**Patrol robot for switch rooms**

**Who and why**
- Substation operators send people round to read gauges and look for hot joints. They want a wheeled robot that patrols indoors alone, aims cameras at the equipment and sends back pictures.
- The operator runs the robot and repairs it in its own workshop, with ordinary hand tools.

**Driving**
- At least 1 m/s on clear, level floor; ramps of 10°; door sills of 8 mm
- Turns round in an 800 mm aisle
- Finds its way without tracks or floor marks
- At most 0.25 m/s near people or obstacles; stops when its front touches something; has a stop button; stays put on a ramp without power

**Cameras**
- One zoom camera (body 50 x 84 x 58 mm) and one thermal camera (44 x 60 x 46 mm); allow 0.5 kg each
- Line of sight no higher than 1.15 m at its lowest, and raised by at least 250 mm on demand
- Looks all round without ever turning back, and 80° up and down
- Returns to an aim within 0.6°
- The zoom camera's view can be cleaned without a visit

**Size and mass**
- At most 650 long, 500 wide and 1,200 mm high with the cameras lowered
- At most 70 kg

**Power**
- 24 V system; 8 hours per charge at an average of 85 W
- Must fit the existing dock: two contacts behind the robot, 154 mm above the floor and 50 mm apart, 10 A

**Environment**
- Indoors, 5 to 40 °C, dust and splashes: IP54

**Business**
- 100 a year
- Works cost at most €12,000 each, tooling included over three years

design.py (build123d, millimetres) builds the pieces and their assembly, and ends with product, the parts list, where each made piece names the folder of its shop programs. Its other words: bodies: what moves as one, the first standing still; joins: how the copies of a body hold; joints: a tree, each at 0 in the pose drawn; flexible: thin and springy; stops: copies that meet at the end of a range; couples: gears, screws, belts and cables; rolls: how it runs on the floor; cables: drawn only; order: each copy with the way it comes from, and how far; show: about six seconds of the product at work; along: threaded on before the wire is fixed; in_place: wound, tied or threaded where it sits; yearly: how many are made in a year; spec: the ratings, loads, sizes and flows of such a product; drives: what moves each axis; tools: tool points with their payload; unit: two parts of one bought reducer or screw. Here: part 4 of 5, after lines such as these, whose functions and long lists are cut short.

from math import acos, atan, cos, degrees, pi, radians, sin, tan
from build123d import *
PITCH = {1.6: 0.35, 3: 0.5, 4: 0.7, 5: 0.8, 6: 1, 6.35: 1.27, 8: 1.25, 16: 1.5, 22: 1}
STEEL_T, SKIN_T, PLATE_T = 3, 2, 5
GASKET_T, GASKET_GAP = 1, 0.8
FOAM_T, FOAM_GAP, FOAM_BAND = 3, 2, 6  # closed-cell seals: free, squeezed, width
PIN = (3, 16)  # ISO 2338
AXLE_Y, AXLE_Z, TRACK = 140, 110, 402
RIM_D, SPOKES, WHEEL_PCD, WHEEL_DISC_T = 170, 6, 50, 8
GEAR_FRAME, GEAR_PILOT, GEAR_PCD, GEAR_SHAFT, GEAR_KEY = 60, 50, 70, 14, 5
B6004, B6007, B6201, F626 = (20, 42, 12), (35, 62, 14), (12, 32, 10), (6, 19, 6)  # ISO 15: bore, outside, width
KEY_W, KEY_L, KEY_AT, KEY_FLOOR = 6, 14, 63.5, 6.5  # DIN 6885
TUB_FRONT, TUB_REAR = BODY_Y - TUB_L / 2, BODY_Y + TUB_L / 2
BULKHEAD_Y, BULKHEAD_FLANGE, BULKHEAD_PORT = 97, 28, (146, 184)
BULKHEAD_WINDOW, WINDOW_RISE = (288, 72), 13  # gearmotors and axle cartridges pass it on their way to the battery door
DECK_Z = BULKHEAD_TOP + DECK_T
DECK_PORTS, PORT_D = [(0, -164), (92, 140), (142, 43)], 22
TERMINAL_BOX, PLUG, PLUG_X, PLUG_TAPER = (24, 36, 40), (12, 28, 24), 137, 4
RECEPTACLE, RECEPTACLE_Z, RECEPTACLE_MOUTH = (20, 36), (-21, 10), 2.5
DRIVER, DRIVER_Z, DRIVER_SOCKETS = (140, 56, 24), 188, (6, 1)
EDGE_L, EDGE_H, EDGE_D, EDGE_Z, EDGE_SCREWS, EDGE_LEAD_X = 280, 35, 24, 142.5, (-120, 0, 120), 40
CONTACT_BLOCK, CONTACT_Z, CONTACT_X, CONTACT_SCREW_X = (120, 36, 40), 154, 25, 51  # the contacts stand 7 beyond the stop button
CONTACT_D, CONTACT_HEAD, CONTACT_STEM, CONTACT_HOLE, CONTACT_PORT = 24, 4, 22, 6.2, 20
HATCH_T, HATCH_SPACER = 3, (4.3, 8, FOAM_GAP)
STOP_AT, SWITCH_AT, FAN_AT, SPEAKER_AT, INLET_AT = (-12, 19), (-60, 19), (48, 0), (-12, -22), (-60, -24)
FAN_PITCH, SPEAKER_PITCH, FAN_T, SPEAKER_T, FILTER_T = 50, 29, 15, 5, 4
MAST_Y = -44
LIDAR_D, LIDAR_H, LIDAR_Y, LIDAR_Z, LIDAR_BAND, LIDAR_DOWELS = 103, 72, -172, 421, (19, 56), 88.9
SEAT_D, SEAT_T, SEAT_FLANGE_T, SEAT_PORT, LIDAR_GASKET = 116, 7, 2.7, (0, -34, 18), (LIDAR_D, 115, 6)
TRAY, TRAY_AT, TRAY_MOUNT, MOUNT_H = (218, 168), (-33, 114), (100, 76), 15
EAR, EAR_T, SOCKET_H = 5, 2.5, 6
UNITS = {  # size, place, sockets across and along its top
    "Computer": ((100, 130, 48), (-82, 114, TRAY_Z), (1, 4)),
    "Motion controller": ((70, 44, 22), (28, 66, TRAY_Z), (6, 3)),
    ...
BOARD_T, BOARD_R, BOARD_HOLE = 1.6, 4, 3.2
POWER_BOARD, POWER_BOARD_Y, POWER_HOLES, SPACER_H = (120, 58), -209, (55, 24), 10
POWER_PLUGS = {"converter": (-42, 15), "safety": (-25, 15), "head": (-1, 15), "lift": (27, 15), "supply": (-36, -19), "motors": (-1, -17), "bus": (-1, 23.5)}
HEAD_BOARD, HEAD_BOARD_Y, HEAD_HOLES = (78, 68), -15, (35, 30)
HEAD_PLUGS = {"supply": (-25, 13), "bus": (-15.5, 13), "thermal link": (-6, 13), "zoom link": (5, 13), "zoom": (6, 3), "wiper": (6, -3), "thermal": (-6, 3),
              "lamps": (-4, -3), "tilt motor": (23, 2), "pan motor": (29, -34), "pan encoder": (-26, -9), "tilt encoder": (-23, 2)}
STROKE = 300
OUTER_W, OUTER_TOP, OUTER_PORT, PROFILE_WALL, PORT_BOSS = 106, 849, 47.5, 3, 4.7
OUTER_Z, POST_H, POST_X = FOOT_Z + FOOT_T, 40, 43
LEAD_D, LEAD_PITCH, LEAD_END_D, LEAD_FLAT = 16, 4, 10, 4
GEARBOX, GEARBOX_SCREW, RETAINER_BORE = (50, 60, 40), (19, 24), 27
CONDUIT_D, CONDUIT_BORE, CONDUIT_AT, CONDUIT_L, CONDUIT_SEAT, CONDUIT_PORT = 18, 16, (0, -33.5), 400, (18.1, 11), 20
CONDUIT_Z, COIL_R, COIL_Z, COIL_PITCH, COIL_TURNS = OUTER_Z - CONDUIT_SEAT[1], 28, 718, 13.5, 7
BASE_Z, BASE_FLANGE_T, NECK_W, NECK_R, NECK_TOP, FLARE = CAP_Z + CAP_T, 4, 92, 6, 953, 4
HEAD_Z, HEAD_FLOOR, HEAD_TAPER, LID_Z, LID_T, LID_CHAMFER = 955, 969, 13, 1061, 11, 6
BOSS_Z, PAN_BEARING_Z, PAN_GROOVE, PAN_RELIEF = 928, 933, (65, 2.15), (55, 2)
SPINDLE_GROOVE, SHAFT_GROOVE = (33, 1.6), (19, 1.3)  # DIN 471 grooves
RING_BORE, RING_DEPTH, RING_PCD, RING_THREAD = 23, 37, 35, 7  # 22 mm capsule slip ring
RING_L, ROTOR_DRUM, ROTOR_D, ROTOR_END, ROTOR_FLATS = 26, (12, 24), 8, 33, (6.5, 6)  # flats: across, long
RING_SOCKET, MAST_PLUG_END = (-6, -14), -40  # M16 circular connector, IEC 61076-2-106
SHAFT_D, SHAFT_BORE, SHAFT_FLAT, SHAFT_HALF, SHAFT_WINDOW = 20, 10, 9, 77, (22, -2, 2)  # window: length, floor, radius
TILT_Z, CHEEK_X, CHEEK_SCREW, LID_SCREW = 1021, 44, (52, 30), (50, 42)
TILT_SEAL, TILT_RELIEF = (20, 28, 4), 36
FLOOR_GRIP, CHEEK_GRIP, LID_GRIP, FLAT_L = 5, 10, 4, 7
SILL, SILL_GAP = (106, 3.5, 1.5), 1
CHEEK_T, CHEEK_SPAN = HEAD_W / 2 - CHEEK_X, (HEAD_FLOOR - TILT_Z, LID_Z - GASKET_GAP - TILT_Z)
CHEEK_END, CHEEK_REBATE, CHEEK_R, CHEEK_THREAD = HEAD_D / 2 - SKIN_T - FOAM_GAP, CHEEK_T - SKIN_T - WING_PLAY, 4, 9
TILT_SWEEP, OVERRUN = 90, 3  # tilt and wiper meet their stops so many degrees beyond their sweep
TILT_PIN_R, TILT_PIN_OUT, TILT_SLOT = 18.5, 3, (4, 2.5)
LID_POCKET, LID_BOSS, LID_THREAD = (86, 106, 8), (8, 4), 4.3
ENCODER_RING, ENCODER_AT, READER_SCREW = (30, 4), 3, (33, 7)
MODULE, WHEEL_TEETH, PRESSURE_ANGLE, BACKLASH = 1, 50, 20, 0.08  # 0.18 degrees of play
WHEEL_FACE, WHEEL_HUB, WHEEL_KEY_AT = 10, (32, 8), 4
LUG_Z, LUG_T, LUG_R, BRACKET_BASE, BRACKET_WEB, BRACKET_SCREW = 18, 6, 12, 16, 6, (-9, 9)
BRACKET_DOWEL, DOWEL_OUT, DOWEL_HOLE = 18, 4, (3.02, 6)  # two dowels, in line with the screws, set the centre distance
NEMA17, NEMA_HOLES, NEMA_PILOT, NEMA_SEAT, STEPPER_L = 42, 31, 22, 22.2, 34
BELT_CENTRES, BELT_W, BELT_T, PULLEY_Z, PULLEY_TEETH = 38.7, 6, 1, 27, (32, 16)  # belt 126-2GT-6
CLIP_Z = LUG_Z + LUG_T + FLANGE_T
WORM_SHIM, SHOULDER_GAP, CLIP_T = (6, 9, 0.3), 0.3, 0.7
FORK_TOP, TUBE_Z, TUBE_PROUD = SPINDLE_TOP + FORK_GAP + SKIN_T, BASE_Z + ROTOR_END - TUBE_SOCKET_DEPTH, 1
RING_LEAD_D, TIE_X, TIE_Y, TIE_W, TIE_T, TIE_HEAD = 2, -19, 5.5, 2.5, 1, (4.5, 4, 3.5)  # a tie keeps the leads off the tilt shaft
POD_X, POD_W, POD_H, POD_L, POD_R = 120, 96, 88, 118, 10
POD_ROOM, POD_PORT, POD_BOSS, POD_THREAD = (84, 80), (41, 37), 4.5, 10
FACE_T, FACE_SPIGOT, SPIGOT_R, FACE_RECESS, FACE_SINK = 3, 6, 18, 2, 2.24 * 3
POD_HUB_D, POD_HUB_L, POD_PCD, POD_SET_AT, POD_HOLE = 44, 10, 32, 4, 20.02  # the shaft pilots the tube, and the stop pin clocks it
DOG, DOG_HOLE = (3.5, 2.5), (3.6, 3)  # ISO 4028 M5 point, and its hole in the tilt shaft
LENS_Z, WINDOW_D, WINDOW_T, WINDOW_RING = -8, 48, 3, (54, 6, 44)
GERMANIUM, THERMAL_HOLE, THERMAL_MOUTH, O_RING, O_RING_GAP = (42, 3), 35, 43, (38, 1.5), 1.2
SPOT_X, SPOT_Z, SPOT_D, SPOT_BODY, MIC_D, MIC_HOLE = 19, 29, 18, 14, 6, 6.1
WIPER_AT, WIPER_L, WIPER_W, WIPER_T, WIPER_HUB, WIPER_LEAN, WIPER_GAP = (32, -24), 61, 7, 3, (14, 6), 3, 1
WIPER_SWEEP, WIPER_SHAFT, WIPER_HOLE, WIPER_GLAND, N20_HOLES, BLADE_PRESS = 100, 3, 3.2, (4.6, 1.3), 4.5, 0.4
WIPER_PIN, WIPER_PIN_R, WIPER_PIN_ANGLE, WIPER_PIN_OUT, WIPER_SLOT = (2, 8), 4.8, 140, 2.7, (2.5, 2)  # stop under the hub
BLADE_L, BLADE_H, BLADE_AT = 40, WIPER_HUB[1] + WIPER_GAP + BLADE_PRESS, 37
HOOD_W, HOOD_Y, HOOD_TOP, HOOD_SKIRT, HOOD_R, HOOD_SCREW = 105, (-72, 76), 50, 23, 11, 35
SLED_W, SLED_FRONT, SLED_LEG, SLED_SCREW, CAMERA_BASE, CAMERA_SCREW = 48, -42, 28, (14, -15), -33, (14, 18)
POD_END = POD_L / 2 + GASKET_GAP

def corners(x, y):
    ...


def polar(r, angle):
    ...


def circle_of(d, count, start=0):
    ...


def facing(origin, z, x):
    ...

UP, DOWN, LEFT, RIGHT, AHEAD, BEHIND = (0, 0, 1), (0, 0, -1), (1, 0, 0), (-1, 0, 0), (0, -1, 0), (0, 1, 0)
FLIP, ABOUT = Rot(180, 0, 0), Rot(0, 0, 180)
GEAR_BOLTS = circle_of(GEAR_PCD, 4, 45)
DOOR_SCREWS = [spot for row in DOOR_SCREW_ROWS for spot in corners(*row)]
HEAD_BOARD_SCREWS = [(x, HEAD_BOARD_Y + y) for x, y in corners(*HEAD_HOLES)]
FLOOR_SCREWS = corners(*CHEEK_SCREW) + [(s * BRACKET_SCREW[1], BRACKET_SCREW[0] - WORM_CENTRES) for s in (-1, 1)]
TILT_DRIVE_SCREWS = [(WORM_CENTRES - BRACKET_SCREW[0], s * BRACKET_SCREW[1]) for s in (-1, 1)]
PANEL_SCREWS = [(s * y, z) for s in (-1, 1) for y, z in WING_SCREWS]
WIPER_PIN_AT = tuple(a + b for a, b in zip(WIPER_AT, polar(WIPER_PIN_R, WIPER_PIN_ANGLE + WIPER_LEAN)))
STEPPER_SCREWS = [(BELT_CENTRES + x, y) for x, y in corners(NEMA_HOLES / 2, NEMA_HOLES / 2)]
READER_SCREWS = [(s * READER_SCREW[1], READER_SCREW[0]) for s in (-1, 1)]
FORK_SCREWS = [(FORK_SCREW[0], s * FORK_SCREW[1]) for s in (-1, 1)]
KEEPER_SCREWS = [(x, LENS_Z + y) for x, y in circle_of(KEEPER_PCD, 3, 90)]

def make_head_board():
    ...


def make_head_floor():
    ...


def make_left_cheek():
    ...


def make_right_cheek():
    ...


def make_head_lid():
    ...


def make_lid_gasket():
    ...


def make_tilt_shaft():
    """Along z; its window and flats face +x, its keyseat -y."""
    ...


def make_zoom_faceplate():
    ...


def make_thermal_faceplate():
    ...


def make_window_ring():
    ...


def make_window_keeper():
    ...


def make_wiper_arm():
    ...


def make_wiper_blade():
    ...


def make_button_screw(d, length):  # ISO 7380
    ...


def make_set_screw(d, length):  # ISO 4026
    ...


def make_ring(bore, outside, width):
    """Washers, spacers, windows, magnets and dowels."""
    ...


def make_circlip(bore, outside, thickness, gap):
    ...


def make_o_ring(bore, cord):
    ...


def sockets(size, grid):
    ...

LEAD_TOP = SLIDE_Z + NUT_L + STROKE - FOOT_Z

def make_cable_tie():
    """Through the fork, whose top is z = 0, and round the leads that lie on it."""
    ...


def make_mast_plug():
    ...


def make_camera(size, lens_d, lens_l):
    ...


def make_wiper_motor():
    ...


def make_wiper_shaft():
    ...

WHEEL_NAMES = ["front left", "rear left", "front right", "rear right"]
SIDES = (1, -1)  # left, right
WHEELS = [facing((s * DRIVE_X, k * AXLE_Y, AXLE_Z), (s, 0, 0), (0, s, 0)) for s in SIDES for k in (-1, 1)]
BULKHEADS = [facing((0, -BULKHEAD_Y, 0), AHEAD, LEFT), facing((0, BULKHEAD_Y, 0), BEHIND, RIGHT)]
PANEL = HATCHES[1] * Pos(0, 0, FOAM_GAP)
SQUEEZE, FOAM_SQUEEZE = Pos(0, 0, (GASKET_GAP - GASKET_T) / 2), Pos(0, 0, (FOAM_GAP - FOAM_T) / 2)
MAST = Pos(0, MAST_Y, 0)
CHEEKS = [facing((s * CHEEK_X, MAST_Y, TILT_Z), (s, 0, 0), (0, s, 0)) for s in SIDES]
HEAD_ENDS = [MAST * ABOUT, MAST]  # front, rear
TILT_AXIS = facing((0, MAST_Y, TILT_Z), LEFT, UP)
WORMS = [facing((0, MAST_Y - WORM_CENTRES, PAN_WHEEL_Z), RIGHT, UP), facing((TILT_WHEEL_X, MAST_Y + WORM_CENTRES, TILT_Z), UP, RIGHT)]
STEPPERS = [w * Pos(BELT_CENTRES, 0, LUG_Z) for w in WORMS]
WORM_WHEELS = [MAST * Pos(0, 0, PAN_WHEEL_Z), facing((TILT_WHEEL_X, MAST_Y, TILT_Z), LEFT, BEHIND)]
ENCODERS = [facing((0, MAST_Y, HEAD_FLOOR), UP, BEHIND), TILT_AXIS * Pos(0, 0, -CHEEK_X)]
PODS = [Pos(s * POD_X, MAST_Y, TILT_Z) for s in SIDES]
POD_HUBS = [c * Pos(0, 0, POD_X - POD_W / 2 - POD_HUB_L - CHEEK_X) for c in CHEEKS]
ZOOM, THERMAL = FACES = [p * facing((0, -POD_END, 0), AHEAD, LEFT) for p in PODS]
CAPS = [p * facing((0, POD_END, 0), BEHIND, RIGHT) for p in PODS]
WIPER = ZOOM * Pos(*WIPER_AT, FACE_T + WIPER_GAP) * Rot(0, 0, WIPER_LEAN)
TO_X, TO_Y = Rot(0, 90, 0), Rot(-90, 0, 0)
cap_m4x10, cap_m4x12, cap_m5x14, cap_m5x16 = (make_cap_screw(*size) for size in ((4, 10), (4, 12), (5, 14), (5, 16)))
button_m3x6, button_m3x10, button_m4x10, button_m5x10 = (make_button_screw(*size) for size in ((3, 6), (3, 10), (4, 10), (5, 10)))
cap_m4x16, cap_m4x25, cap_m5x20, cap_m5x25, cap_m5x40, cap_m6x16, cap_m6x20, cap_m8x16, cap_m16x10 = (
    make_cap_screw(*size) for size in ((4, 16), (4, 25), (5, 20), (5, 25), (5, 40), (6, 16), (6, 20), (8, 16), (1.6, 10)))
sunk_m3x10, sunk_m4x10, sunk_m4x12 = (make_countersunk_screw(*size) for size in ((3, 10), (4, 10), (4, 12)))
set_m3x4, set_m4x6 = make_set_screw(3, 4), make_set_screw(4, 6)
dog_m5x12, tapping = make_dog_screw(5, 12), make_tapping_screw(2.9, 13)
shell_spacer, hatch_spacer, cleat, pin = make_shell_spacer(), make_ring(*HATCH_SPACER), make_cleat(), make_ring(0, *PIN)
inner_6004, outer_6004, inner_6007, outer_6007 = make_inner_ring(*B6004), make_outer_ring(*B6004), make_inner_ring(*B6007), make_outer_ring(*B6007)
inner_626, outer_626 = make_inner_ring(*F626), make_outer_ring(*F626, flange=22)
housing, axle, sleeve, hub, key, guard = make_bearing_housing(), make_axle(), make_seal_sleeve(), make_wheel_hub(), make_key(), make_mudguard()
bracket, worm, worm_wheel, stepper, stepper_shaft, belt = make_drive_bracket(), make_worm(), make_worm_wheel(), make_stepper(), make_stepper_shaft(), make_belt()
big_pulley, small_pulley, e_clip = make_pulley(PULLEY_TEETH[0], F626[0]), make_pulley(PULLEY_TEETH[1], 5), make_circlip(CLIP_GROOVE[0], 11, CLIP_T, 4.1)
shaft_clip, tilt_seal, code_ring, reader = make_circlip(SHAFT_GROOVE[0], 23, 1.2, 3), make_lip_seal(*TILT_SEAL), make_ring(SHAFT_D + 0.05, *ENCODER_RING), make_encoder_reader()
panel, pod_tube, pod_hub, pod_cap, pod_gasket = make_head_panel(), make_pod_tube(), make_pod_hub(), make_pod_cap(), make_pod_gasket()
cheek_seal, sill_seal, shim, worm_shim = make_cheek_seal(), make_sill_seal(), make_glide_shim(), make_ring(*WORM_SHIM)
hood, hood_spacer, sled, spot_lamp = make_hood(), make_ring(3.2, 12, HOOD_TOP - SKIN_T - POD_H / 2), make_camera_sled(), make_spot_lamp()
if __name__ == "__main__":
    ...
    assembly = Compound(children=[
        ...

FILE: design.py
        *[MAST * Pos(x, y, HEAD_FLOOR + SKIN_T) * button_m3x6 for x, y in FORK_SCREWS],  # Fork screw
        MAST * Pos(TIE_X, 0, FORK_TOP) * make_cable_tie(),  # Cable tie-1
        *[MAST * Pos(x, y, BASE_Z - 2.5) * FLIP * button_m3x6 for x, y in circle_of(RING_PCD, 3)],  # Slip ring screw
        MAST * Pos(0, 0, BASE_Z) * make_mast_plug(),  # Mast plug-1
        *[MAST * Pos(0, 0, PAN_BEARING_Z + k * B6007[2]) * inner_6007 for k in (0, 1)],  # Pan bearing inner
        *[MAST * Pos(0, 0, PAN_BEARING_Z + k * B6007[2]) * outer_6007 for k in (0, 1)],  # Pan bearing outer
        MAST * Pos(0, 0, PAN_BEARING_Z) * FLIP * make_circlip(55, PAN_GROOVE[0], 2, 14),  # Floor circlip-1
        MAST * Pos(0, 0, PAN_BEARING_Z + 2 * B6007[2]) * make_circlip(SPINDLE_GROOVE[0], 41, 1.5, 4),  # Spindle circlip-1
        MAST * make_head_floor(),  # Head floor-1
        *[MAST * Pos(x, y, HEAD_FLOOR - FLOOR_GRIP) * FLIP * cap_m4x12 for x, y in FLOOR_SCREWS],  # Floor screw
        CHEEKS[0] * make_left_cheek(),  # Left cheek-1
        CHEEKS[1] * make_right_cheek(),  # Right cheek-1
        *[c * inner_6004 for c in CHEEKS],  # Tilt bearing inner
        *[c * outer_6004 for c in CHEEKS],  # Tilt bearing outer
        *[c * Pos(0, 0, CHEEK_T - TILT_SEAL[2]) * tilt_seal for c in CHEEKS],  # Tilt seal
        *[c * FLIP * shaft_clip for c in CHEEKS],  # Shaft circlip
        TILT_AXIS * make_tilt_shaft(),  # Tilt shaft-1
        *[w * worm_wheel for w in WORM_WHEELS],  # Worm wheel
        *[w * Pos(KEY_FLOOR, 0, WHEEL_KEY_AT) * key for w in WORM_WHEELS],  # Worm wheel key
        *[w * Pos(0, SHAFT_FLAT + 6, (WHEEL_FACE + WHEEL_HUB[1]) / 2) * TO_Y * set_m4x6 for w in WORM_WHEELS],  # Wheel set screw
        *[e * Pos(0, 0, ENCODER_AT) * code_ring for e in ENCODERS],  # Encoder ring
        *[e * reader for e in ENCODERS],  # Encoder reader
        *[e * Pos(y, x, 3) * button_m3x6 for e in ENCODERS for x, y in READER_SCREWS],  # Reader screw
        *[w * bracket for w in WORMS],  # Drive bracket
        *[w * turn * worm for w, turn in zip(WORMS, (Location(), ABOUT))],  # Worm
        *[w * end * Pos(0, 0, CLIP_Z - F626[2]) * inner_626 for w in WORMS for end in (Location(), FLIP)],  # Worm bearing inner
        *[w * end * Pos(0, 0, CLIP_Z - F626[2]) * outer_626 for w in WORMS for end in (Location(), FLIP)],  # Worm bearing outer
        *[w * FLIP * Pos(0, 0, CLIP_Z) * worm_shim for w in WORMS],  # Worm shim
        *[w * end * Pos(0, 0, CLIP_Z + gap) * e_clip for w in WORMS for end, gap in ((Location(), 0.03), (FLIP, WORM_SHIM[2]))],  # Worm clip
        *[m * stepper for m in STEPPERS],  # Stepper
        *[m * stepper_shaft for m in STEPPERS],  # Stepper shaft
        *[w * Pos(x, y, LUG_Z + LUG_T) * button_m3x10 for w in WORMS for x, y in STEPPER_SCREWS],  # Stepper screw
        *[w * Pos(0, 0, PULLEY_Z) * ABOUT * big_pulley for w in WORMS],  # Worm pulley
        *[w * Pos(BELT_CENTRES, 0, PULLEY_Z) * small_pulley for w in WORMS],  # Motor pulley
        *[w * ABOUT * Pos(F626[0] / 2 + 4, 0, PULLEY_Z + 2.7) * TO_X * set_m3x4 for w in WORMS],  # Worm pulley screw
        *[w * Pos(BELT_CENTRES + 6, 0, PULLEY_Z + 2.7) * TO_X * set_m3x4 for w in WORMS],  # Motor pulley screw
        *[w * Pos(0, 0, PULLEY_Z + 6) * belt for w in WORMS],  # Belt
        *[CHEEKS[0] * Pos(x, y, CHEEK_GRIP) * cap_m4x16 for x, y in TILT_DRIVE_SCREWS],  # Tilt drive screw
        *[w * Pos(DOWEL_OUT - BRACKET_BASE - PIN[1], BRACKET_SCREW[0], s * BRACKET_DOWEL) * TO_X * pin for w in WORMS for s in SIDES],  # Drive dowel
        *[end * facing((s * (CHEEK_X + FOAM_BAND / 2), CHEEK_END, TILT_Z), BEHIND, RIGHT) * cheek_seal for end in HEAD_ENDS for s in SIDES],  # Cheek seal
        *[end * Pos(0, CHEEK_END + SILL[1] / 2, HEAD_FLOOR) * sill_seal for end in HEAD_ENDS],  # Sill seal
        *[end * Pos(0, 0, TILT_Z) * panel for end in HEAD_ENDS],  # Head panel
        *[c * Pos(x, y, CHEEK_T) * button_m3x6 for c in CHEEKS for x, y in PANEL_SCREWS],  # Head panel screw
        MAST * Pos(0, 0, LID_Z - GASKET_GAP) * SQUEEZE * make_lid_gasket(),  # Lid gasket-1
        MAST * Pos(0, 0, LID_Z) * make_head_lid(),  # Head lid-1
        *[MAST * Pos(x, y, LID_Z + LID_GRIP) * cap_m4x12 for x, y in corners(*LID_SCREW)],  # Lid screw
        MAST * Pos(0, HEAD_BOARD_Y, LID_Z + LID_BOSS[1]) * FLIP * make_head_board(),  # Head board-1
        *[MAST * Pos(x, y, LID_Z + LID_BOSS[1] - BOARD_T) * FLIP * make_button_screw(3, 5) for x, y in HEAD_BOARD_SCREWS],  # Head board screw
        *[h * pod_hub for h in POD_HUBS],  # Pod hub
        *[h * Pos(0, -TILT_PIN_R, -TILT_PIN_OUT) * pin for h in POD_HUBS],  # Tilt stop pin
        *[h * Pos(x, y, POD_SET_AT) * FLIP * cap_m4x12 for h in POD_HUBS for x, y in circle_of(POD_PCD, 4, 45)],  # Pod screw
        *[h * Pos(0, SHAFT_FLAT - DOG[1] + 12, POD_SET_AT) * TO_Y * dog_m5x12 for h in POD_HUBS],  # Pod set screw
        *[p * turn * Plane.XZ.location * pod_tube for p, turn in zip(PODS, (Location(), ABOUT))],  # Pod tube
        *[end * FLIP * SQUEEZE * pod_gasket for end in FACES + CAPS],  # Pod gasket
        ZOOM * make_zoom_faceplate(),  # Zoom faceplate-1
        THERMAL * make_thermal_faceplate(),  # Thermal faceplate-1
        *[end * pod_cap for end in CAPS],  # Pod cap
        *[end * Pos(x, y, FACE_T) * sunk_m3x10 for end in FACES for x, y in corners(*POD_PORT)],  # Faceplate screw
        *[end * Pos(x, y, FACE_T) * sunk_m3x10 for end in CAPS for x, y in corners(*POD_PORT)],  # Pod cap screw
        *[p * sled for p in PODS],  # Camera sled
        *[end * Pos(s * SLED_SCREW[0], SLED_SCREW[1], -FACE_SPIGOT - SKIN_T) * FLIP * button_m3x6 for end in CAPS for s in SIDES],  # Sled screw
        PODS[0] * make_camera((50, 84, 58), 40, 14),  # Zoom camera-1
        PODS[1] * make_camera((44, 60, 46), 36, 20),  # Thermal camera-1
        *[p * Pos(x, y, CAMERA_BASE - SKIN_T) * FLIP * button_m3x6 for p in PODS for x, y in corners(*CAMERA_SCREW)],  # Camera screw
        ZOOM * Pos(0, LENS_Z, FACE_T - WINDOW_RING[1]) * make_window_ring(),  # Window ring-1
        ZOOM * Pos(0, LENS_Z, FACE_T - WINDOW_T) * make_ring(0, WINDOW_D, WINDOW_T),  # Glass window-1
        *[ZOOM * Pos(s * SPOT_X, SPOT_Z, FACE_T) * spot_lamp for s in SIDES],  # Spot lamp
        ZOOM * Pos(*WIPER_AT, -FACE_SPIGOT) * make_wiper_motor(),  # Wiper motor-1
        ZOOM * Pos(*WIPER_AT, -FACE_SPIGOT) * Rot(0, 0, WIPER_LEAN - 90) * make_wiper_shaft(),  # Wiper shaft-1
        ZOOM * Pos(*WIPER_AT, WIPER_GLAND[1] / 2 - FACE_SPIGOT) * make_o_ring(WIPER_SHAFT, 1),  # Wiper O-ring-1
        *[ZOOM * Pos(WIPER_AT[0], WIPER_AT[1] + s * N20_HOLES, FACE_T - FACE_RECESS) * cap_m16x10 for s in SIDES],  # Wiper motor screw
        ZOOM * Pos(*WIPER_PIN_AT, FACE_T + WIPER_PIN_OUT) * FLIP * make_ring(0, *WIPER_PIN),  # Wiper stop pin-1
        WIPER * make_wiper_arm(),  # Wiper arm-1
        WIPER * Pos(-WIPER_W / 2 - GASKET_T, BLADE_AT, WIPER_HUB[1] - BLADE_H / 2) * Plane.YZ.location * make_wiper_blade(),  # Wiper blade-1
        WIPER * ABOUT * Pos(0, 6, WIPER_HUB[1] / 2) * TO_Y * make_set_screw(3, 5),  # Wiper set screw-1
        THERMAL * Pos(0, LENS_Z, GERMANIUM[1] + O_RING_GAP / 2 - FACE_SPIGOT) * make_o_ring(*O_RING),  # Window O-ring-1
        THERMAL * Pos(0, LENS_Z, -FACE_SPIGOT) * make_ring(0, *GERMANIUM),  # Germanium window-1
        THERMAL * Pos(0, 0, -FACE_SPIGOT - SKIN_T) * make_window_keeper(),  # Window keeper-1
        *[THERMAL * Pos(x, y, -FACE_SPIGOT - SKIN_T) * FLIP * button_m3x6 for x, y in KEEPER_SCREWS],  # Keeper screw
        THERMAL * Pos(0, SPOT_Z, FACE_T) * FLIP * make_ring(0, MIC_D, 10),  # Microphone-1
        *[p * Pos(0, k * HOOD_SCREW, POD_H / 2) * hood_spacer for p in PODS for k in SIDES],  # Hood spacer
        *[p * hood for p in PODS],  # Hood
        *[p * Pos(0, k * HOOD_SCREW, HOOD_TOP) * button_m3x10 for p in PODS for k in SIDES],  # Hood screw
    ])


# ---- Lists for the product
def copies(name, count, first=1):
    return [f"{name}-{k}" for k in range(first, first + count)]


def share(name, count, k):
    """The copies that belong to the k-th of several like units."""
    return copies(name, count, count * (k - 1) + 1)


def each(k, *names):
    return [f"{name}-{k}" for name in names]


def made(material, finish, *names):
    return {name: {"folder": name.lower().replace(" ", "_"), "material": material, "finish": finish} for name in names}


def standard(size, *names, finish="stainless steel"):
    return {name: {"bought": size, "finish": finish} for name in names}


def bought(what, finish, material, grams, threads=None):
    return {"bought": what, "finish": finish, "material": material, "grams": grams, **({"threads": threads} if threads else {})}


def threads(d, z0, z1, at=((0, 0),), male=False, pitch=None):
    return [{"male": male, "d": d, "pitch": pitch or PITCH[d], "from": [x, y, z0], "to": [x, y, z1]} for x, y in at]


def put(names, way, travel=30):
    return {"put": [names] if isinstance(names, str) else names, "from": list(way), "travel": travel}


def group(name, first, *steps):
    return {"group": name, "steps": [{"put": [first] if isinstance(first, str) else first}, *steps]}


def outward(place, sign=1):
    return tuple(sign * Plane(place).z_dir)


def bearing(name, k):
    return each(k, f"{name} bearing inner", f"{name} bearing outer")


def into_tub(names, k, travel):
    """Up through the battery door, through the bulkhead's window, then outward along the axle."""
    return {"put": names, "path": [list(outward(WHEELS[k - 1], -travel)), [0, 0, WINDOW_RISE], [0, -AXLE_Y * (-1) ** k, 0], [0, 0, -100]]}


def drive_steps(k):
    out, inward = outward(WHEELS[k - 1]), outward(WHEELS[k - 1], -1)
    return [
        group(f"axle {k}", f"Axle-{k}", put(bearing("Wheel", 2 * k - 1), out, 55), put(bearing("Wheel", 2 * k), out, 45)),
        group(f"cartridge {k}", f"Bearing housing-{k}", put(f"@axle {k}", inward, 80), put(f"Housing circlip-{k}", inward),
              put(f"Seal sleeve-{k}", out), put(f"Axle seal-{k}", out), put(f"Key-{k}", Plane(WHEELS[k - 1]).x_dir, 10)),
        into_tub([f"@cartridge {k}"], k, 75), put(share("Housing screw", 4, k), out)]


def motor_steps(k):
    return [into_tub(each(k, "Gearmotor", "Gearmotor shaft"), k, 22), put(share("Gearmotor screw", 4, k), outward(WHEELS[k - 1]), 50)]


def wheel_steps(k):
    out = outward(WHEELS[k - 1])
    return [put(f"Mudguard-{k}", out), put(share("Shell screw", 2, k), out), put(f"Grip-{k}", out), put(f"Wheel hub-{k}", out),
            put(f"Hub washer-{k}", out), put(f"Hub screw-{k}", out), put(each(k, "Rim", "Tyre"), out, 50), put(share("Wheel screw", SPOKES, k), out)]


def worm_drive(k):
    out, back, side = outward(WORMS[k - 1]), outward(WORMS[k - 1], -1), Plane(WORMS[k - 1]).x_dir
    return [
        group(f"worm {k}", f"Worm-{k}", put(bearing("Worm", 2 * k - 1), out), put(f"Worm clip-{2 * k - 1}", -side, 12)),
        group(f"worm drive {k}", f"Drive bracket-{k}", put(f"@worm {k}", out, 60), put(bearing("Worm", 2 * k), back),
              put(f"Worm shim-{k}", back), put(f"Worm clip-{2 * k}", -side, 12),
              put(each(k, "Stepper", "Stepper shaft"), back), put(share("Stepper screw", 4, k), out), put(each(k, "Worm pulley", "Motor pulley"), out),
              put(f"Worm pulley screw-{k}", -side, 8), put(f"Motor pulley screw-{k}", side, 8),
              {"put": [f"Belt-{k}"], "in_place": "wound"})]  # the endless belt slides on with its pulleys and is tensioned by the stepper


def cheek_group(k, name, *more):
    return group(f"cheek {k}", name, put(bearing("Tilt", k), outward(CHEEKS[k - 1], -1)), put(f"Tilt seal-{k}", outward(CHEEKS[k - 1])), *more)


def pod_steps(k, camera):
    """The open tube goes over the leads onto the shaft; camera and faceplate are plugged before each slides in."""
    inward = outward(CHEEKS[k - 1], -1)
    return [
        group(f"camera {k}", f"Pod cap-{k}", put(f"Pod gasket-{k + 2}", AHEAD), put(f"Camera sled-{k}", AHEAD), put(share("Sled screw", 2, k), AHEAD),
              put(camera, UP, 90), put(share("Camera screw", 4, k), DOWN)),
        group(f"hub {k}", f"Pod hub-{k}", put(f"Tilt stop pin-{k}", inward)),
        group(f"pod {k}", f"Pod tube-{k}", put(f"@hub {k}", inward), put(share("Pod screw", 4, k), inward)),
        put(f"@pod {k}", outward(CHEEKS[k - 1])), put(f"Pod set screw-{k}", UP, 45),
        put(f"@camera {k}", BEHIND, 130), put(share("Pod cap screw", 4, k), BEHIND), put(f"@face {k}", AHEAD, 50), put(share("Faceplate screw", 4, k), AHEAD)]


def lead(d, points, bodies=("frame", "frame"), change=0, finish="black rubber"):
    """A cable along straight runs, each corner bent at 3.3 diameters; from the corner "change" on it moves with the second body."""
    points = [Vector(p) for p in points]
    ways = [(b - a).normalized() for a, b in zip(points, points[1:])]
    through = [(0, points[0], ways[0])]
    for k, (before, after) in enumerate(zip(ways, ways[1:]), 1):
        reach = 3.3 * d * tan(radians(before.get_angle(after) / 2))
        through += [(k, points[k] - before * reach, before), (k, points[k] + after * reach, after)] if reach > 0.1 else [(k, points[k], after)]
    through.append((len(ways), points[-1], ways[-1]))
    return {"d": d, "finish": finish, "through": [[bodies[k >= change], [round(v, 2) for v in p], [round(v, 4) for v in w]] for k, p, w in through]}


def socket(name, k):
    size, (x, y, z), grid = UNITS[name]
    u, v = sockets(size, grid)[k]
    return x + u, y + v, z + size[2] + SOCKET_H

def driver_socket(axle, k):
    return tuple((BULKHEADS[axle] * Pos(sockets(DRIVER, DRIVER_SOCKETS)[k][0], DRIVER_Z, DRIVER[2] + SOCKET_H)).position)


def power_plug(name):
    return POWER_PLUGS[name][0], POWER_BOARD_Y + POWER_PLUGS[name][1], DECK_Z + SPACER_H + BOARD_T


def rise(end, z, *via):
    """From a socket up to the harness at height z, and along it."""
    return [end, (*end[:2], z), *[(x, y, z) for x, y in via]]


def over(a, b, z, *via):
    return rise(a, z, *via) + rise(b, z)[::-1]


def lane(x):
    """Past the pedestal, from the front to the rear."""
    return (x, -105), (x, 20)


def in_mast(*points):
    return [(x, MAST_Y + y, z) for x, y, z in points]


def head_plug(name, z):
    return rise((*HEAD_PLUGS[name], LID_Z + LID_BOSS[1] - BOARD_T), z)[::-1]


def motor_lead(axle, k, d, reach, top, finish):
    """From a driver's socket out over its motor, and down onto it."""
    x, y, z = start = driver_socket(axle, k)
    y = (2 * axle - 1) * (AXLE_Y + reach)
    return lead(d, [start, (x, y, z), (x, y, AXLE_Z + GEAR_FRAME / 2 + top)], finish=finish)


def driver_feeds(s, front, rear, finish):
    """Plus (s = 1) or minus (s = -1) from the fuse box through the deck to both servo drivers."""
    (x, y, z), aside, high = driver_socket(1, 2), 2.6 * s, DRIVER_Z + 12
    (_, ahead), (port_x, port_y), _ = DECK_PORTS
    rear_port, front_port = (port_x + aside, port_y + 4), (1 + aside, ahead - 2)
    return [lead(5, [(x, y, z - aside), (x, rear_port[1], z - aside), (*rear_port, high - aside), *rise(socket(FUSES, rear), 284 - aside, rear_port)[::-1]], finish=finish),
            lead(5, [(x + aside, -y, z), (x + aside, -y - 8, z), (*front_port, z),
                     *rise(socket(FUSES, front), 312 - aside, (117 - 3 * s, 20), (117 - 3 * s, -125 + 3 * s), front_port)[::-1]], finish=finish)]


def battery_stud(s):
    return PLUG_X, s * RECEPTACLE[1] / 4, DECK_Z + RECEPTACLE_Z[1] + SOCKET_H


def charging_lead(s, k, finish):
    """From a contact through the rear bulkhead, and up through the deck."""
    x, z, y, port = BULKHEAD_PORT[0] - 3 + 2.2 * s, BULKHEAD_PORT[1], 195 + 3 * s, DECK_PORTS[2][1]
    start = [(s * CONTACT_X, TUB_REAR + CONTACT_BLOCK[2] - CONTACT_STEM, CONTACT_Z), (s * CONTACT_X, y, CONTACT_Z)]
    return lead(4, [*start, (x, y, z), (x, port, z), *rise(socket("Charging diode", k), 266, (x, port))[::-1]], finish=finish)


def mast_lead(k, d, start, x, y, finish):
    """From the pedestal's open rear up the conduit to the mast plug; in the retractile coil the three leads are bonded side by side."""
    low, z, ahead = start[-1][2], COIL_Z + k * COIL_PITCH / 3, CONDUIT_AT[1] + y
    coil = [(*polar(COIL_R, 30 * n - 45), z + n * COIL_PITCH / 12) for n in range(12 * COIL_TURNS + 1)]
    points = start + in_mast((start[-1][0], ahead, low), (x, ahead, low), (x, ahead, z), *coil, (COIL_R, y, coil[-1][2] + 12),
                             (x, y, coil[-1][2] + 40), (x, y, BASE_Z + MAST_PLUG_END))
    return lead(d, points, ("frame", "carriage"), len(start) + 6 * COIL_TURNS, finish)


def reed_lead(k, *run):
    """Down the back of the column to the controller."""
    points = in_mast(*[(x, OUTER_W / 2 + 0.75, z) for x, z in run])
    return lead(1.5, points + rise(socket(CONTROLLER, k), 316, points[-1][:2])[::-1], finish=GREY)


def ring_lead(u, v, y, plug, finish):
    """From the slip ring's rotor up the tube at (u, v), over its mouth, along the fork at y, and up to the head board."""
    low, high, x = FORK_TOP + RING_LEAD_D / 2, 1050, y / 2
    points = [(u, v, BASE_Z + ROTOR_END), (u, v, FORK_TOP + 10 + u), (TIE_X + 4, y, low), (TIE_X - 8 + x, y, low), *rise((x - 38, 28 + y, low), high)]
    return lead(RING_LEAD_D, in_mast(*points, *head_plug(plug, high)), ("head", "head"), finish=finish)


def pod_lead(d, plug, y, *inside):
    """Through the tilt shaft, "y" off its axis, and on by points about the pod's middle."""
    s = 1 if inside[0][0] < 0 else -1
    points = [*head_plug(plug, TILT_Z)[::-1], (s * SHAFT_D, y, TILT_Z), *[(s * POD_X + u, v, TILT_Z + w) for u, v, w in [(inside[0][0], y, 0), *inside]]]
    return lead(d, in_mast(*points), ("head", "pods"), 2)


RED, BLUE, GREY, ORANGE = "red rubber", "blue rubber", "grey rubber", "orange rubber"
WHITE, HEAD_WHITE, BLACK = "#eeeff1 paint", "#dcddd9 paint", "#17171a paint"
CONTROLLER, SWITCH, FUSES = "Motion controller", "Ethernet switch", "Fuse holder"
MAIN_SWITCH, STOP_BUTTON = (tuple((PANEL * Pos(*spot, HATCH_T - 34)).position) for spot in (SWITCH_AT, STOP_AT))
FAN, SPEAKER = tuple((PANEL * Pos(*FAN_AT, -FAN_T)).position), tuple((PANEL * Pos(*SPEAKER_AT, -16)).position)
LIDAR_LEAD_Y, LAMP_END = LIDAR_Y + SEAT_PORT[1], 8 - POD_END
SLIP_RING = "capsule slip ring 22 mm, 14 ways of 2 A, for two Ethernet links, with M16 socket and flatted rotor shaft"
FOUR = range(1, 5)

product = {
    "name": "Wheeled inspection patrol robot",
    "yearly": 100,
    "pieces": {
        **made("mild steel S235", BLACK, "Tub wall", "Tub floor", "Bulkhead"),
        **made("mild steel S235", "zinc steel", "Deck", "Battery strap", "Bearing retainer"),
        **made("steel C45", "zinc steel", "Axle", "Wheel hub"),
        **made("alloy steel 42CrMo4", "blackened steel", "Worm"),
        **made("stainless steel 303", "stainless steel", "Seal sleeve", "Pan spindle"),
        **made("stainless steel 304", "stainless steel", "Conduit"),
        **made("stainless steel 420", "stainless steel", "Tilt shaft"),
        **made("phosphor bronze", "bronze", "Worm wheel"),
        **made("brass C360", "nickel", "Charging contact"),
        **made("aluminium 5052-H32", WHITE, "Body shell", "Front plate", "Rear panel"),
        **made("aluminium 5052-H32", HEAD_WHITE, "Hood", "Head panel"),
        **made("aluminium 5052-H32", BLACK, "Bumper plate", "Battery door", "Battery tray"),
        **made("aluminium 5052-H32", "aluminium", "Electronics tray", "Lidar bracket", "Pedestal", "Backing plate", "Camera sled", "Window keeper", "Rotor fork"),
        **made("aluminium 6063-T6", "aluminium", "Outer column", "Inner column"),
        **made("aluminium 6063-T6", HEAD_WHITE, "Pod tube"),
        **made("aluminium 6061-T6", "aluminium", "Bearing housing", "Column foot", "Drive bracket", "Pod hub", "Window ring", "Wiper arm",
               "Slide block", "Collar", "Lidar seat"),
        **made("aluminium 6061-T6", "#8a929c paint", "Column cap"),
        **made("aluminium 6061-T6", WHITE, "Antenna bracket"),
        **made("aluminium 6061-T6", HEAD_WHITE, "Pan base", "Head floor", "Left cheek", "Right cheek", "Head lid", "Pod cap"),
        **made("aluminium 6061-T6", "#0e1018 paint", "Zoom faceplate", "Thermal faceplate"),
        **made("acetal (POM)", "black plastic", "Contact block"),
        **{name: {"folder": "glide", "material": "acetal (POM)", "finish": "white plastic"} for name in ("Slide glide", "Collar glide")},
        **{name: {"folder": "glide_shim", "material": "stainless steel 304", "finish": "stainless steel"} for name in ("Slide shim", "Collar shim")},
        **made("acetal (POM)", "white plastic", "Sensor bezel", "Rotor tube"),
        **made("ABS", "#333b47 paint", "Cover"),
        **made("ABS", "black plastic", "Cleat"),
        **made("ABS", WHITE, "Shroud"),
        **made("ASA", "black plastic", "Mudguard"),
        **made("PA12", "black plastic", "Grip"),
        **made("rubber EPDM", "black rubber", "Door gasket", "Tab gasket", "Column wiper", "Lid gasket", "Pod gasket", "Wiper blade"),
        **made("foam", "black rubber", "Battery pad", "Strap pad", "Column seal", "Hatch gasket", "Lidar gasket", "Cheek seal", "Sill seal"),
        **made("FR4", "green plastic", "Power board", "Head board"),
        **standard("ISO4762 M1.6x10", "Wiper motor screw"),
        **standard("ISO4762 M4x10", "Spindle screw"),
        **standard("ISO4762 M4x12", "Floor screw", "Lid screw", "Pod screw"),
        **standard("ISO4762 M4x16", "Tilt drive screw"),
        **standard("ISO4762 M4x25", "Retainer screw"),
        **standard("ISO4762 M5x14", "Wheel screw", "End screw"),
        **standard("ISO4762 M5x16", "Head screw"),
        **standard("ISO4762 M5x20", "Lead nut screw", "Column screw"),
        **standard("ISO4762 M5x25", "Slide screw", "Column cap screw"),
        **standard("ISO4762 M5x40", "Gearmotor screw"),
        **standard("ISO4762 M6x16", "Pedestal screw"),
        **standard("ISO4762 M6x20", "Lidar bracket screw"),
        **standard("ISO4762 M8x16", "Foot screw"),
        **standard("ISO7380 M3x5", "Head board screw"),
        **standard("ISO7380 M3x6", "Driver screw", "Headlamp screw", "Unit screw", "Power board screw", "Reed screw",
                   "Slip ring screw", "Fork screw", "Reader screw", "Sled screw", "Camera screw", "Keeper screw", "Battery socket screw", "Head panel screw"),
        **standard("ISO7380 M3x10", "Stepper screw", "Hood screw"),
        **standard("ISO7380 M3x12", "Speaker screw"),
        **standard("ISO7380 M4x10", "Tray screw", "Hatch screw", "Cover screw"),
        **standard("ISO7380 M4x16", "Contact block screw", "Antenna bracket screw"),
        **standard("ISO7380 M4x30", "Fan screw"),
        **standard("ISO7380 M5x10", "Strap screw", "Bumper screw"),
        **standard("ISO7380 M5x12", "Shell screw"),
        **standard("ISO7380 M5x25", "Collar screw"),
        **standard("ISO7380 M6x16", "Housing screw", "Deck screw"),
        **standard("ISO7380 M8x16", "Hub screw"),
        **standard("ISO10642 M3x10", "Faceplate screw", finish="blackened steel"),
        **standard("ISO10642 M3x10", "Pod cap screw"),
        **standard("ISO10642 M4x10", "Door screw"),
        **standard("ISO10642 M4x12", "Edge screw"),
        **standard("ISO4026 M3x4", "Worm pulley screw", "Motor pulley screw"),
        **standard("ISO4026 M3x5", "Wiper set screw"),
        **standard("ISO4026 M4x6", "Wheel set screw"),
        **standard("TAPPING 2.9x13", "Shroud screw"),
        **standard("ISO4032 M3", "Speaker nut"),
        **standard("ISO4032 M4", "Fan nut"),
        **standard("ISO4032 M6", "Contact nut"),
        **standard("ISO2338 2x8", "Wiper stop pin"),
        **standard("ISO2338 3x16", "Drive dowel", "Tilt stop pin"),
        **standard("ISO2338 4x16", "Dowel"),
        **standard("CLINCH M4", "Tab nut", "Hatch nut", "Door nut", "Mount nut", "Contact block nut"),
        **standard("CLINCH M5", "Shell nut", "Bumper nut", "Strap nut"),
        **standard("CLINCH M6", "Bulkhead nut", "Deck nut"),
        **standard("DIN6799 5", "Worm clip"),
        **standard("MAGNET 6x3", "Magnet"),
        **standard("ORING 3x1", "Wiper O-ring", finish="black rubber"),
        **standard("ORING 38x1.5", "Window O-ring", finish="black rubber"),
        **standard("ORING 96x1.5", "Lidar O-ring", finish="black rubber"),
        **standard("BEARING 6004", "Wheel bearing inner", "Wheel bearing outer", "Tilt bearing inner", "Tilt bearing outer"),
        **standard("BEARING 6201", "Lift bearing inner", "Lift bearing outer"),
        "Pan bearing inner": bought("ball bearing 6007-2RS 35x62x14", "steel", "steel", 55),
        "Pan bearing outer": bought("ball bearing 6007-2RS 35x62x14", "steel", "steel", 100),
        "Worm bearing inner": bought("flanged ball bearing F626ZZ 6x19x6", "steel", "steel", 2),
        "Worm bearing outer": bought("flanged ball bearing F626ZZ 6x19x6", "steel", "steel", 7),
        "Worm shim": bought("shim washer 6x9x0.3, from a set of 0.1 to 0.7", "stainless steel", "stainless steel", 0.1),
        "Housing circlip": {**bought("circlip DIN 472 42x1.75", "blackened steel", "spring steel", 5), "flexible": True},
        "Floor circlip": {**bought("circlip DIN 472 62x2", "blackened steel", "spring steel", 11), "flexible": True},
        "Spindle circlip": {**bought("circlip DIN 471 35x1.5", "blackened steel", "spring steel", 4), "flexible": True},
        "Shaft circlip": {**bought("circlip DIN 471 20x1.2", "blackened steel", "spring steel", 1.3), "flexible": True},
        "Axle seal": bought("rotary lip seal 25x35x6 NBR", "black rubber", "rubber NBR", 5),
        "Pan seal": bought("rotary lip seal 70x80x7 NBR", "black rubber", "rubber NBR", 14),
        "Tilt seal": bought("rotary lip seal 20x28x4 NBR", "black rubber", "rubber NBR", 2),
        **{name: bought("parallel key DIN 6885 A 6x6x14", "steel", "steel", 4) for name in ("Key", "Worm wheel key")},
        "Stepped pin": bought("stepped locating pin, shank 4 m6 x 5, shoulder 5 x 6.8, tip 3.7 x 4.2", "stainless steel", "stainless steel", 1.9),
        "Pod set screw": bought("dog point set screw ISO 4028 M5x12 A2", "stainless steel", "stainless steel", 1.3, threads(5, 0, DOG[1] - 12, male=True)),
        "Shell spacer": bought("chamfered washer ISO 7090 M6 A2", "stainless steel", "stainless steel", 1),
        "Hatch spacer": bought("spacer 4.3x8x2", "aluminium", "aluminium", 0.2),
        "Lidar bracket washer": bought("heavy washer DIN 7349 M6 A2", "stainless steel", "stainless steel", 4.6),
        "Sealing washer": bought("sealing washer 4x9x1 EPDM", "black rubber", "rubber EPDM", 0.1),
        "Hub washer": bought("shaft end washer 8.4x28x4 A2", "stainless steel", "stainless steel", 18),
        "End washer": bought("heavy washer DIN 7349 M5 A2", "stainless steel", "stainless steel", 2.5),
        "Stop washer": bought("large washer 5.3x25x3 A2", "stainless steel", "stainless steel", 11),
        "Lidar screw": bought("socket cap screw 1/4-20 UNC x 3/4 A2", "stainless steel", "stainless steel", 7, threads(6.35, 0, -19.05, male=True)),
        "Sensor nut": bought("panel nut M22x1", "nickel", "brass", 8, threads(22, 0, 4)),
        "Panel nut": bought("panel nut M22x1", "nickel", "brass", 8, threads(22, 0, 4)),
        "Board spacer": bought("hexagon spacer M3x10 male-female", "brass", "brass", 2, threads(3, 0, -6, male=True) + threads(3, SPACER_H, SPACER_H - 7.5)),
        "Stop post": bought("hexagon spacer M5x40 male-female", "zinc steel", "steel", 17, threads(5, 0, -10, male=True)),
        "Hood spacer": bought("spacer 3.2x12x4", "aluminium", "aluminium", 1),
        "Rubber mount": bought("vibration mount 15x15 M4 male-female", "black rubber", "rubber NR", 7, threads(4, 0, -8, male=True) + threads(4, MOUNT_H, MOUNT_H - 7)),
        "Grommet": bought("cable grommet 18x22x5", "black rubber", "rubber EPDM", 2),
        "Bulkhead grommet": bought("cable grommet 18x22x3", "black rubber", "rubber EPDM", 2),
        "Mast bush": bought("ribbed push-in strain-relief bush 16 mm, slit", "black rubber", "rubber EPDM", 1),
        "Cable bush": bought("push-in cable grommet 5x8x3", "black rubber", "rubber EPDM", 0.3),
        "Bumper bush": bought("push-in cable grommet 5x8x8", "black rubber", "rubber EPDM", 0.4),
        "Contact bush": bought("push-in cable grommet 17x20x3", "black rubber", "rubber EPDM", 0.7),
        "Cover seal": bought("self-adhesive closed-cell foam strip 9x4, 1.65 m", "black rubber", "foam", 8),
        "Tub seal": bought("self-adhesive closed-cell foam strip 6x3, bevelled, 1.63 m", "black rubber", "foam", 4),
        "Antenna bush": bought("push-in cable grommet 9x12x7", "black rubber", "rubber EPDM", 0.6),
        "Rim": bought("wheel 220x38, block tyre on a cast six-spoke rim", "aluminium", "aluminium", 470),
        "Tyre": bought("wheel 220x38, block tyre on a cast six-spoke rim", "black rubber", "rubber NR", 650),
        "Gearmotor": bought("servo gearmotor 24 V 150 W 3000 rpm, planetary 30:1, 12.9 N m at its output, with 0.25 N m spring brake and encoder", "dark grey paint", "steel", 1750, threads(5, 0, -12, GEAR_BOLTS)),
        "Gearmotor shaft": bought("servo gearmotor 24 V 150 W 3000 rpm, planetary 30:1, 12.9 N m at its output, with 0.25 N m spring brake and encoder", "steel", "steel", 65),
        "Servo driver": bought("dual servo driver 24 V 2 x 15 A, CAN, with brake outputs", "black paint", "aluminium", 320),
        "Battery": bought("LiFePO4 battery pack 25.6 V 33 Ah with BMS protection (40 A, 80 A for 10 s), thermistor and blind-mate plug", "#24508f plastic", "ABS", 8000),
        "Battery socket": bought("floating blind-mate connector, 2 poles of 120 A", "black plastic", "PA6", 45),
        "Safety edge": bought("safety edge 280 mm 8k2, EPDM on an aluminium rail", "black rubber", "aluminium", 260, threads(4, 0, 9, [(x, 0) for x in EDGE_SCREWS])),
        "Headlamp": bought("LED lamp 12 V 1 W IP67", "#c9d3de plastic", "PC", 14),
        "Computer": bought("fanless industrial computer 12 V 25 W", "dark grey paint", "aluminium", 850),
        "Motion controller": bought("motion controller 5 V 2 W, CAN and RS485, with 12 V outputs", "#2a6b45 plastic", "ABS", 90),
        "Ethernet switch": bought("Ethernet switch, 5 ports, 12 V 2 W", "#3b4a66 paint", "aluminium", 120),
        "Radio": bought("Wi-Fi radio 2x2 MIMO 12 V 4 W", "aluminium", "aluminium", 110),
        "Converter": bought("DC-DC converter 24 V to 12 V 8 A and 5 V 3 A", "aluminium", "aluminium", 190),
        "Safety relay": bought("safety relay 24 V 2 W with a two-channel stop input, an 8k2 edge input, a feedback loop and two instantaneous 6 A outputs", "yellow plastic", "ABS", 130),
        "Inertial unit": bought("inertial measurement unit 5 V 0.3 W", "orange paint", "aluminium", 25),
        "Lift driver": bought("DC motor driver 24 V 5 A with Hall input", "black plastic", "ABS", 40),
        "Fuse holder": bought("fuse box with two buses and a minus bar: 80 A, 15 A and 15 A; 40 A and 40 A", "red plastic", "PA6", 140),
        "Charging diode": bought("ideal diode module 40 V 20 A with minus bar", "black plastic", "PA6", 30),
        "Contactor": bought("DC contactor 24 V 100 A with mirror contact", "black plastic", "PA6", 160),
        "Lidar": bought("16-line lidar 103 mm 12 V 8 W", "aluminium", "aluminium", 790, threads(6.35, 0, 10)),
        "Lidar window": bought("16-line lidar 103 mm 12 V 8 W", "#0b2a30 plastic", "PC", 40),
        "Lift gearmotor": bought("DC motor 24 V 30 W with 10:1 worm gear, hollow shaft and Hall encoder", "zinc steel", "zinc", 560, threads(4, 0, -10, corners(*GEARBOX_SCREW))),
        "Lift output": bought("DC motor 24 V 30 W with 10:1 worm gear, hollow shaft and Hall encoder", "steel", "steel", 45),
        "Lead screw": bought("lead screw Tr16x4 with machined ends and bronze flange nut", "steel", "steel", 500,
                             threads(5, -GEARBOX[2], 14 - GEARBOX[2]) + threads(5, LEAD_TOP, LEAD_TOP - 14)),
        "Lead nut": bought("lead screw Tr16x4 with machined ends and bronze flange nut", "bronze", "bronze", 145),
        "Reed switch": bought("reed limit switch 24 V, flange mount", "black plastic", "PA6", 4),
        "Ultrasonic sensor": bought("ultrasonic sensor M22 5 V 0.1 W IP67", "#2b2224 plastic", "ABS", 16, threads(22, 3, -14, male=True)),
        "Antenna": bought("glass-fibre antenna 25x300 with hollow M16 stud, fixed lead and 4 mm MMCX plug", "#c6c8c6 plastic", "PC", 130, threads(16, 0, -10, male=True)),
        "Stop button": bought("emergency stop button 22 mm, latching, 2 NC, 24 V", "red plastic", "PA6", 45, threads(22, 0, -14, male=True)),
        "Main switch": bought("rotary main switch 22 mm 48 V 20 A", "black plastic", "PA6", 70, threads(22, 0, -14, male=True)),
        "Fan": bought("fan 60x15 12 V 1 W", "black plastic", "PBT", 35),
        "Fan filter": bought("splash-proof grille 60x60 with filter mat", "black plastic", "ABS", 9),
        "Inlet filter": bought("self-adhesive splash-proof grille 46x33 with filter mat", "black plastic", "ABS", 4),
        "Speaker": bought("speaker 36 mm 8 ohm 2 W, front IP65", "black plastic", "ABS", 25),
        "Slip ring": bought(SLIP_RING, "black plastic", "PC", 35, threads(16, *RING_SOCKET, male=True, pitch=0.75)),
        "Slip ring rotor": bought(SLIP_RING, "black plastic", "PC", 5),
        "Cable tie": bought("cable tie 2.5x100", "black plastic", "PA6", 0.2),
        "Mast plug": bought("circular plug M16, 14 poles, screw-locked", "nickel", "zinc", 25, threads(16, *RING_SOCKET, pitch=0.75)),
        "Encoder ring": bought("magnetic code ring 20x30x4", "blackened steel", "steel", 11),
        "Encoder reader": bought("magnetic encoder read head, 14 bit, 5 V", "#2a6b45 plastic", "PA6", 4),
        "Stepper": bought("stepper motor NEMA 17, 34 mm, 24 V 0.8 A 0.26 N m", "blackened steel", "steel", 215, threads(3, 0, -6, corners(NEMA_HOLES / 2, NEMA_HOLES / 2))),
        "Stepper shaft": bought("stepper motor NEMA 17, 34 mm, 24 V 0.8 A 0.26 N m", "steel", "steel", 7),
        **{name: bought(f"timing pulley 2GT, {teeth} teeth", "aluminium", "aluminium", teeth / 4, [{"male": False, "d": 3, "pitch": 0.5, "from": [7, 0, 2.7], "to": [2.5, 0, 2.7]}])
           for name, teeth in zip(("Worm pulley", "Motor pulley"), PULLEY_TEETH)},
        "Belt": bought("timing belt 126-2GT-6", "black rubber", "rubber CR", 1),
        "Zoom camera": bought("zoom block camera 30x 2560x1440 24 V 6 W", "black paint", "aluminium", 300,
                              threads(3, CAMERA_BASE, CAMERA_BASE + 6, corners(*CAMERA_SCREW))),
        "Thermal camera": bought("thermal camera module 384x288 24 V 3 W with audio input", "black paint", "aluminium", 190,
                                 threads(3, CAMERA_BASE, CAMERA_BASE + 6, corners(*CAMERA_SCREW))),
        "Glass window": bought("coated glass window 48x3", "clear", "glass", 14),
        "Germanium window": bought("germanium window 42x3", "gold", "glass", 22),
        "Spot lamp": bought("LED spot lamp 18 mm 12 V 1 W", "#b9bdbd plastic", "PC", 4),
        "Microphone": bought("microphone capsule 6 mm", "grey plastic", "aluminium", 0.7),
        "Wiper motor": bought("geared DC motor N20 12 V 1 W 1000:1 with encoder", "brass", "steel", 12, threads(1.6, 0, -4, [(0, -N20_HOLES), (0, N20_HOLES)])),
        "Wiper shaft": bought("geared DC motor N20 12 V 1 W 1000:1 with encoder", "steel", "steel", 1),
    },
    "bodies": {
        "frame": ["Tub wall-1"],
        **{name: each(k, "Axle", "Seal sleeve", "Key", "Wheel hub", "Hub washer", "Hub screw", "Rim", "Tyre", "Gearmotor shaft")
           + share("Wheel bearing inner", 2, k) + share("Wheel screw", SPOKES, k) for k, name in enumerate(WHEEL_NAMES, 1)},
        "lead screw": each(1, "Lead screw", "Lift output", "Lift bearing inner", "End washer", "Stop washer") + copies("End screw", 2),
        "carriage": each(1, "Inner column", "Slide block", "Lead nut", "Magnet", "Column cap", "Pan base", "Pan seal", "Pan spindle", "Slip ring", "Mast plug",
                         "Spindle circlip", "Worm wheel", "Worm wheel key", "Wheel set screw", "Encoder ring") + copies("Pan bearing inner", 2) + copies("Slip ring screw", 3)
        + [c for name in ("Slide glide", "Slide shim", "Lead nut screw", "Slide screw", "Column cap screw", "Head screw", "Spindle screw") for c in copies(name, 4)],
        "head": each(1, "Head floor", "Floor circlip", "Left cheek", "Right cheek", "Lid gasket", "Head lid", "Head board") + copies("Floor screw", 6) + copies("Stepper screw", 8)
        + each(1, "Slip ring rotor", "Rotor tube", "Rotor fork", "Cable tie") + copies("Fork screw", 2)
        + [c for name in ("Pan bearing outer", "Tilt bearing outer", "Tilt seal", "Encoder reader", "Drive bracket", "Stepper", "Belt", "Tilt drive screw", "Head panel", "Sill seal") for c in copies(name, 2)]
        + [c for name in ("Reader screw", "Worm bearing outer", "Lid screw", "Head board screw", "Drive dowel", "Cheek seal") for c in copies(name, 4)] + copies("Head panel screw", 8),
        **{f"{axis} worm": each(k, "Worm", "Worm shim", "Worm pulley", "Worm pulley screw") + share("Worm bearing inner", 2, k) + share("Worm clip", 2, k) for k, axis in ((1, "pan"), (2, "tilt"))},
        **{f"{axis} rotor": each(k, "Stepper shaft", "Motor pulley", "Motor pulley screw") for k, axis in ((1, "pan"), (2, "tilt"))},
        "pods": each(1, "Tilt shaft", "Zoom faceplate", "Thermal faceplate", "Zoom camera", "Thermal camera", "Window ring", "Glass window", "Wiper motor",
                     "Wiper O-ring", "Wiper stop pin", "Window O-ring", "Germanium window", "Window keeper", "Microphone") + each(2, "Worm wheel", "Worm wheel key", "Wheel set screw", "Encoder ring")
        + [c for name in ("Tilt bearing inner", "Shaft circlip", "Pod hub", "Tilt stop pin", "Pod set screw", "Pod tube", "Pod cap", "Camera sled", "Spot lamp", "Wiper motor screw", "Hood") for c in copies(name, 2)]
        + [c for name in ("Pod gasket", "Sled screw", "Hood spacer", "Hood screw") for c in copies(name, 4)] + copies("Keeper screw", 3)
        + [c for name in ("Pod screw", "Faceplate screw", "Pod cap screw", "Camera screw") for c in copies(name, 8)],
        "wiper": each(1, "Wiper arm", "Wiper shaft", "Wiper blade", "Wiper set screw"),
    },
    "joins": [
        # MIG fillets on the steel tub, short TIG fillets along the battery tray's edges
        ["Tub floor-1", "Tub wall-1", "weld"], ["Battery tray-1", "Battery door-1", "weld"],
        *[[c, tub, "weld"] for c in copies("Bulkhead", 2) for tub in ("Tub wall-1", "Tub floor-1")],
        *[[c, "Tub wall-1", "press"] for c in copies("Shell nut", 8) + copies("Bumper nut", 2) + copies("Contact block nut", 2)],
        *[[c, "Tub floor-1", "press"] for c in copies("Door nut", len(DOOR_SCREWS))],
        *[[c, f"Battery strap-{k}", "press"] for k in (1, 2) for c in share("Strap nut", 2, k)],
        *[[c, f"Bulkhead-{k}", "press"] for k in (1, 2) for c in share("Bulkhead nut", 2, k)],
        *[[c, "Deck-1", "press"] for c in copies("Deck nut", 6) + copies("Mount nut", 4)],
        *[[c, "Body shell-1", "press"] for c in copies("Tab nut", 6) + copies("Hatch nut", 8)],
        *[[c, "Lidar bracket-1", "press"] for c in each(1, "Dowel", "Stepped pin")],
        *[[c, f"Axle-{k}", "press"] for k in FOUR for c in share("Wheel bearing inner", 2, k)],
        *[[c, "Pan spindle-1", "press"] for c in copies("Pan bearing inner", 2)],
        *[[f"Axle seal-{k}", f"Bearing housing-{k}", "press"] for k in FOUR],
        ["Pan seal-1", "Pan base-1", "press"], ["Tilt seal-1", "Left cheek-1", "press"], ["Tilt seal-2", "Right cheek-1", "press"],
        *[[c, "Body shell-1", "snap"] for c in copies("Grip", 4)], *[[c, "Body shell-1", "glue"] for c in copies("Tab gasket", 6)],
        ["Battery pad-1", "Battery tray-1", "glue"], *[[f"Strap pad-{k}", f"Battery strap-{k}", "glue"] for k in (1, 2)],
        *[[c, "Tub wall-1", "glue"] for c in ["Tub seal-1", *copies("Shell spacer", 8)]], ["Lidar gasket-1", "Lidar seat-1", "glue"],
        *[[c, "Cover-1", "glue"] for c in copies("Cleat", 2)], ["Column seal-1", "Cover-1", "glue"], ["Cover seal-1", "Body shell-1", "glue"], ["Inlet filter-1", "Rear panel-1", "glue"],
        # The rubber bushes hold by their ribs and close round their cables
        ["Mast bush-1", "Conduit-1", "press"], ["Conduit-1", "Column foot-1", "glue"],
        *[[c, "Tub wall-1", "press"] for c in ["Bumper bush-1", *copies("Contact bush", 2)]], *[[c, "Tub floor-1", "press"] for c in copies("Cable bush", 2)],
        *[[f"Antenna bush-{k}", f"Backing plate-{k}", "press"] for k in (1, 2)],
        ["Magnet-1", "Slide block-1", "glue"], ["Encoder ring-1", "Pan spindle-1", "glue"], ["Encoder ring-2", "Tilt shaft-1", "glue"],
        ["Cable tie-1", "Rotor fork-1", "tie"],
        ["Window ring-1", "Zoom faceplate-1", "glue"], ["Glass window-1", "Window ring-1", "glue"], ["Microphone-1", "Thermal faceplate-1", "glue"],
        *[[c, "Zoom faceplate-1", "glue"] for c in copies("Spot lamp", 2)], ["Wiper blade-1", "Wiper arm-1", "glue"],
        *[[c, plate, "press"] for k, plate in ((1, "Head floor-1"), (2, "Left cheek-1")) for c in share("Drive dowel", 2, k)],
        *[[f"Tilt stop pin-{k}", f"Pod hub-{k}", "press"] for k in (1, 2)], ["Wiper stop pin-1", "Zoom faceplate-1", "press"],
        *[[c, "Head floor-1", "glue"] for c in copies("Sill seal", 2)],
        *[[c, f"{side} cheek-1", "glue"] for c, side in zip(copies("Cheek seal", 4), ("Right", "Left", "Left", "Right"))],
        # The screwed faces of bearing housings, contact block, antenna brackets, pod hubs and cheeks, and the grips, are bedded in a sealant that stays soft
    ],
    "joints": [
        *[{"name": f"{name} wheel", "type": "hinge", "on": "frame", "moves": name, "at": list(w.position), "axis": LEFT} for name, w in zip(WHEEL_NAMES, WHEELS)],
        {"name": "lift", "type": "slide", "on": "frame", "moves": "carriage", "at": [0, MAST_Y, OUTER_TOP], "axis": UP, "range": [0, STROKE]},
        {"name": "lead screw", "type": "hinge", "on": "frame", "moves": "lead screw", "at": [0, MAST_Y, OUTER_Z], "axis": UP},
        {"name": "pan", "type": "hinge", "on": "carriage", "moves": "head", "at": [0, MAST_Y, HEAD_Z], "axis": UP},
        {"name": "tilt", "type": "hinge", "on": "head", "moves": "pods", "at": [0, MAST_Y, TILT_Z], "axis": RIGHT, "range": [-TILT_SWEEP - OVERRUN, TILT_SWEEP + OVERRUN]},
        *[{"name": f"{axis} {part}", "type": "hinge", "on": "head", "moves": f"{axis} {part}", "at": list(place.position), "axis": outward(place)}
          for part, places in (("worm", WORMS), ("rotor", STEPPERS)) for axis, place in zip(("pan", "tilt"), places)],
        {"name": "wiper", "type": "hinge", "on": "pods", "moves": "wiper", "at": list(WIPER.position), "axis": AHEAD, "range": [-OVERRUN, WIPER_SWEEP + OVERRUN]},
    ],
    # The slide block's magnet works the reed switches through the column's wall, just before each stop
    "stops": [
        {"joint": "lift", "at": 0, "between": ["Slide block-1", "Stop post-1"]}, {"joint": "lift", "at": STROKE, "between": ["Lead nut-1", "Stop washer-1"]},
        *[{"joint": "tilt", "at": s * (TILT_SWEEP + OVERRUN), "between": ["Tilt stop pin-1", "Left cheek-1"]} for s in SIDES],
        *[{"joint": "wiper", "at": angle, "between": ["Wiper arm-1", "Wiper stop pin-1"]} for angle in (-OVERRUN, WIPER_SWEEP + OVERRUN)],
    ],
    "couples": [
        {"follows": "lead screw", "drive": "lift", "ratio": -360 / LEAD_PITCH, "between": ["Lead screw-1", "Lead nut-1"], "unit": True},
        {"follows": "pan worm", "drive": "pan", "ratio": -WHEEL_TEETH, "between": ["Worm-1", "Worm wheel-1"]},
        {"follows": "tilt worm", "drive": "tilt", "ratio": WHEEL_TEETH, "between": ["Worm-2", "Worm wheel-2"]},
        *[{"follows": f"{axis} rotor", "drive": f"{axis} worm", "between": each(k, "Motor pulley", "Worm pulley"), "belt": f"Belt-{k}"} for k, axis in ((1, "pan"), (2, "tilt"))],
    ],
    "drives": [
        *[{"joint": f"{name} wheel", "by": each(k, "Gearmotor", "Gearmotor shaft"), "rated": 10, "peak": 20, "speed": 600, "brake": True} for k, name in enumerate(WHEEL_NAMES, 1)],
        {"joint": "lift", "by": ["Lift gearmotor-1", "Lift output-1"], "rated": 300, "peak": 600, "speed": 20},
        {"joint": "pan", "by": each(1, "Stepper", "Stepper shaft"), "rated": 4, "peak": 5, "speed": 60},
        {"joint": "tilt", "by": each(2, "Stepper", "Stepper shaft"), "rated": 4, "peak": 5, "speed": 30},
        {"joint": "wiper", "by": ["Wiper motor-1", "Wiper shaft-1"], "rated": 0.15, "peak": 0.3, "speed": 180},
    ],
    "tools": [{"on": "Zoom camera-1", "at": [POD_X, MAST_Y - POD_END - FACE_T, TILT_Z + LENS_Z], "payload_kg": 0.5}],
    "rolls": {"along": AHEAD, "wheels": [[f"{name} wheel", f"Tyre-{k}"] for k, name in enumerate(WHEEL_NAMES, 1)]},
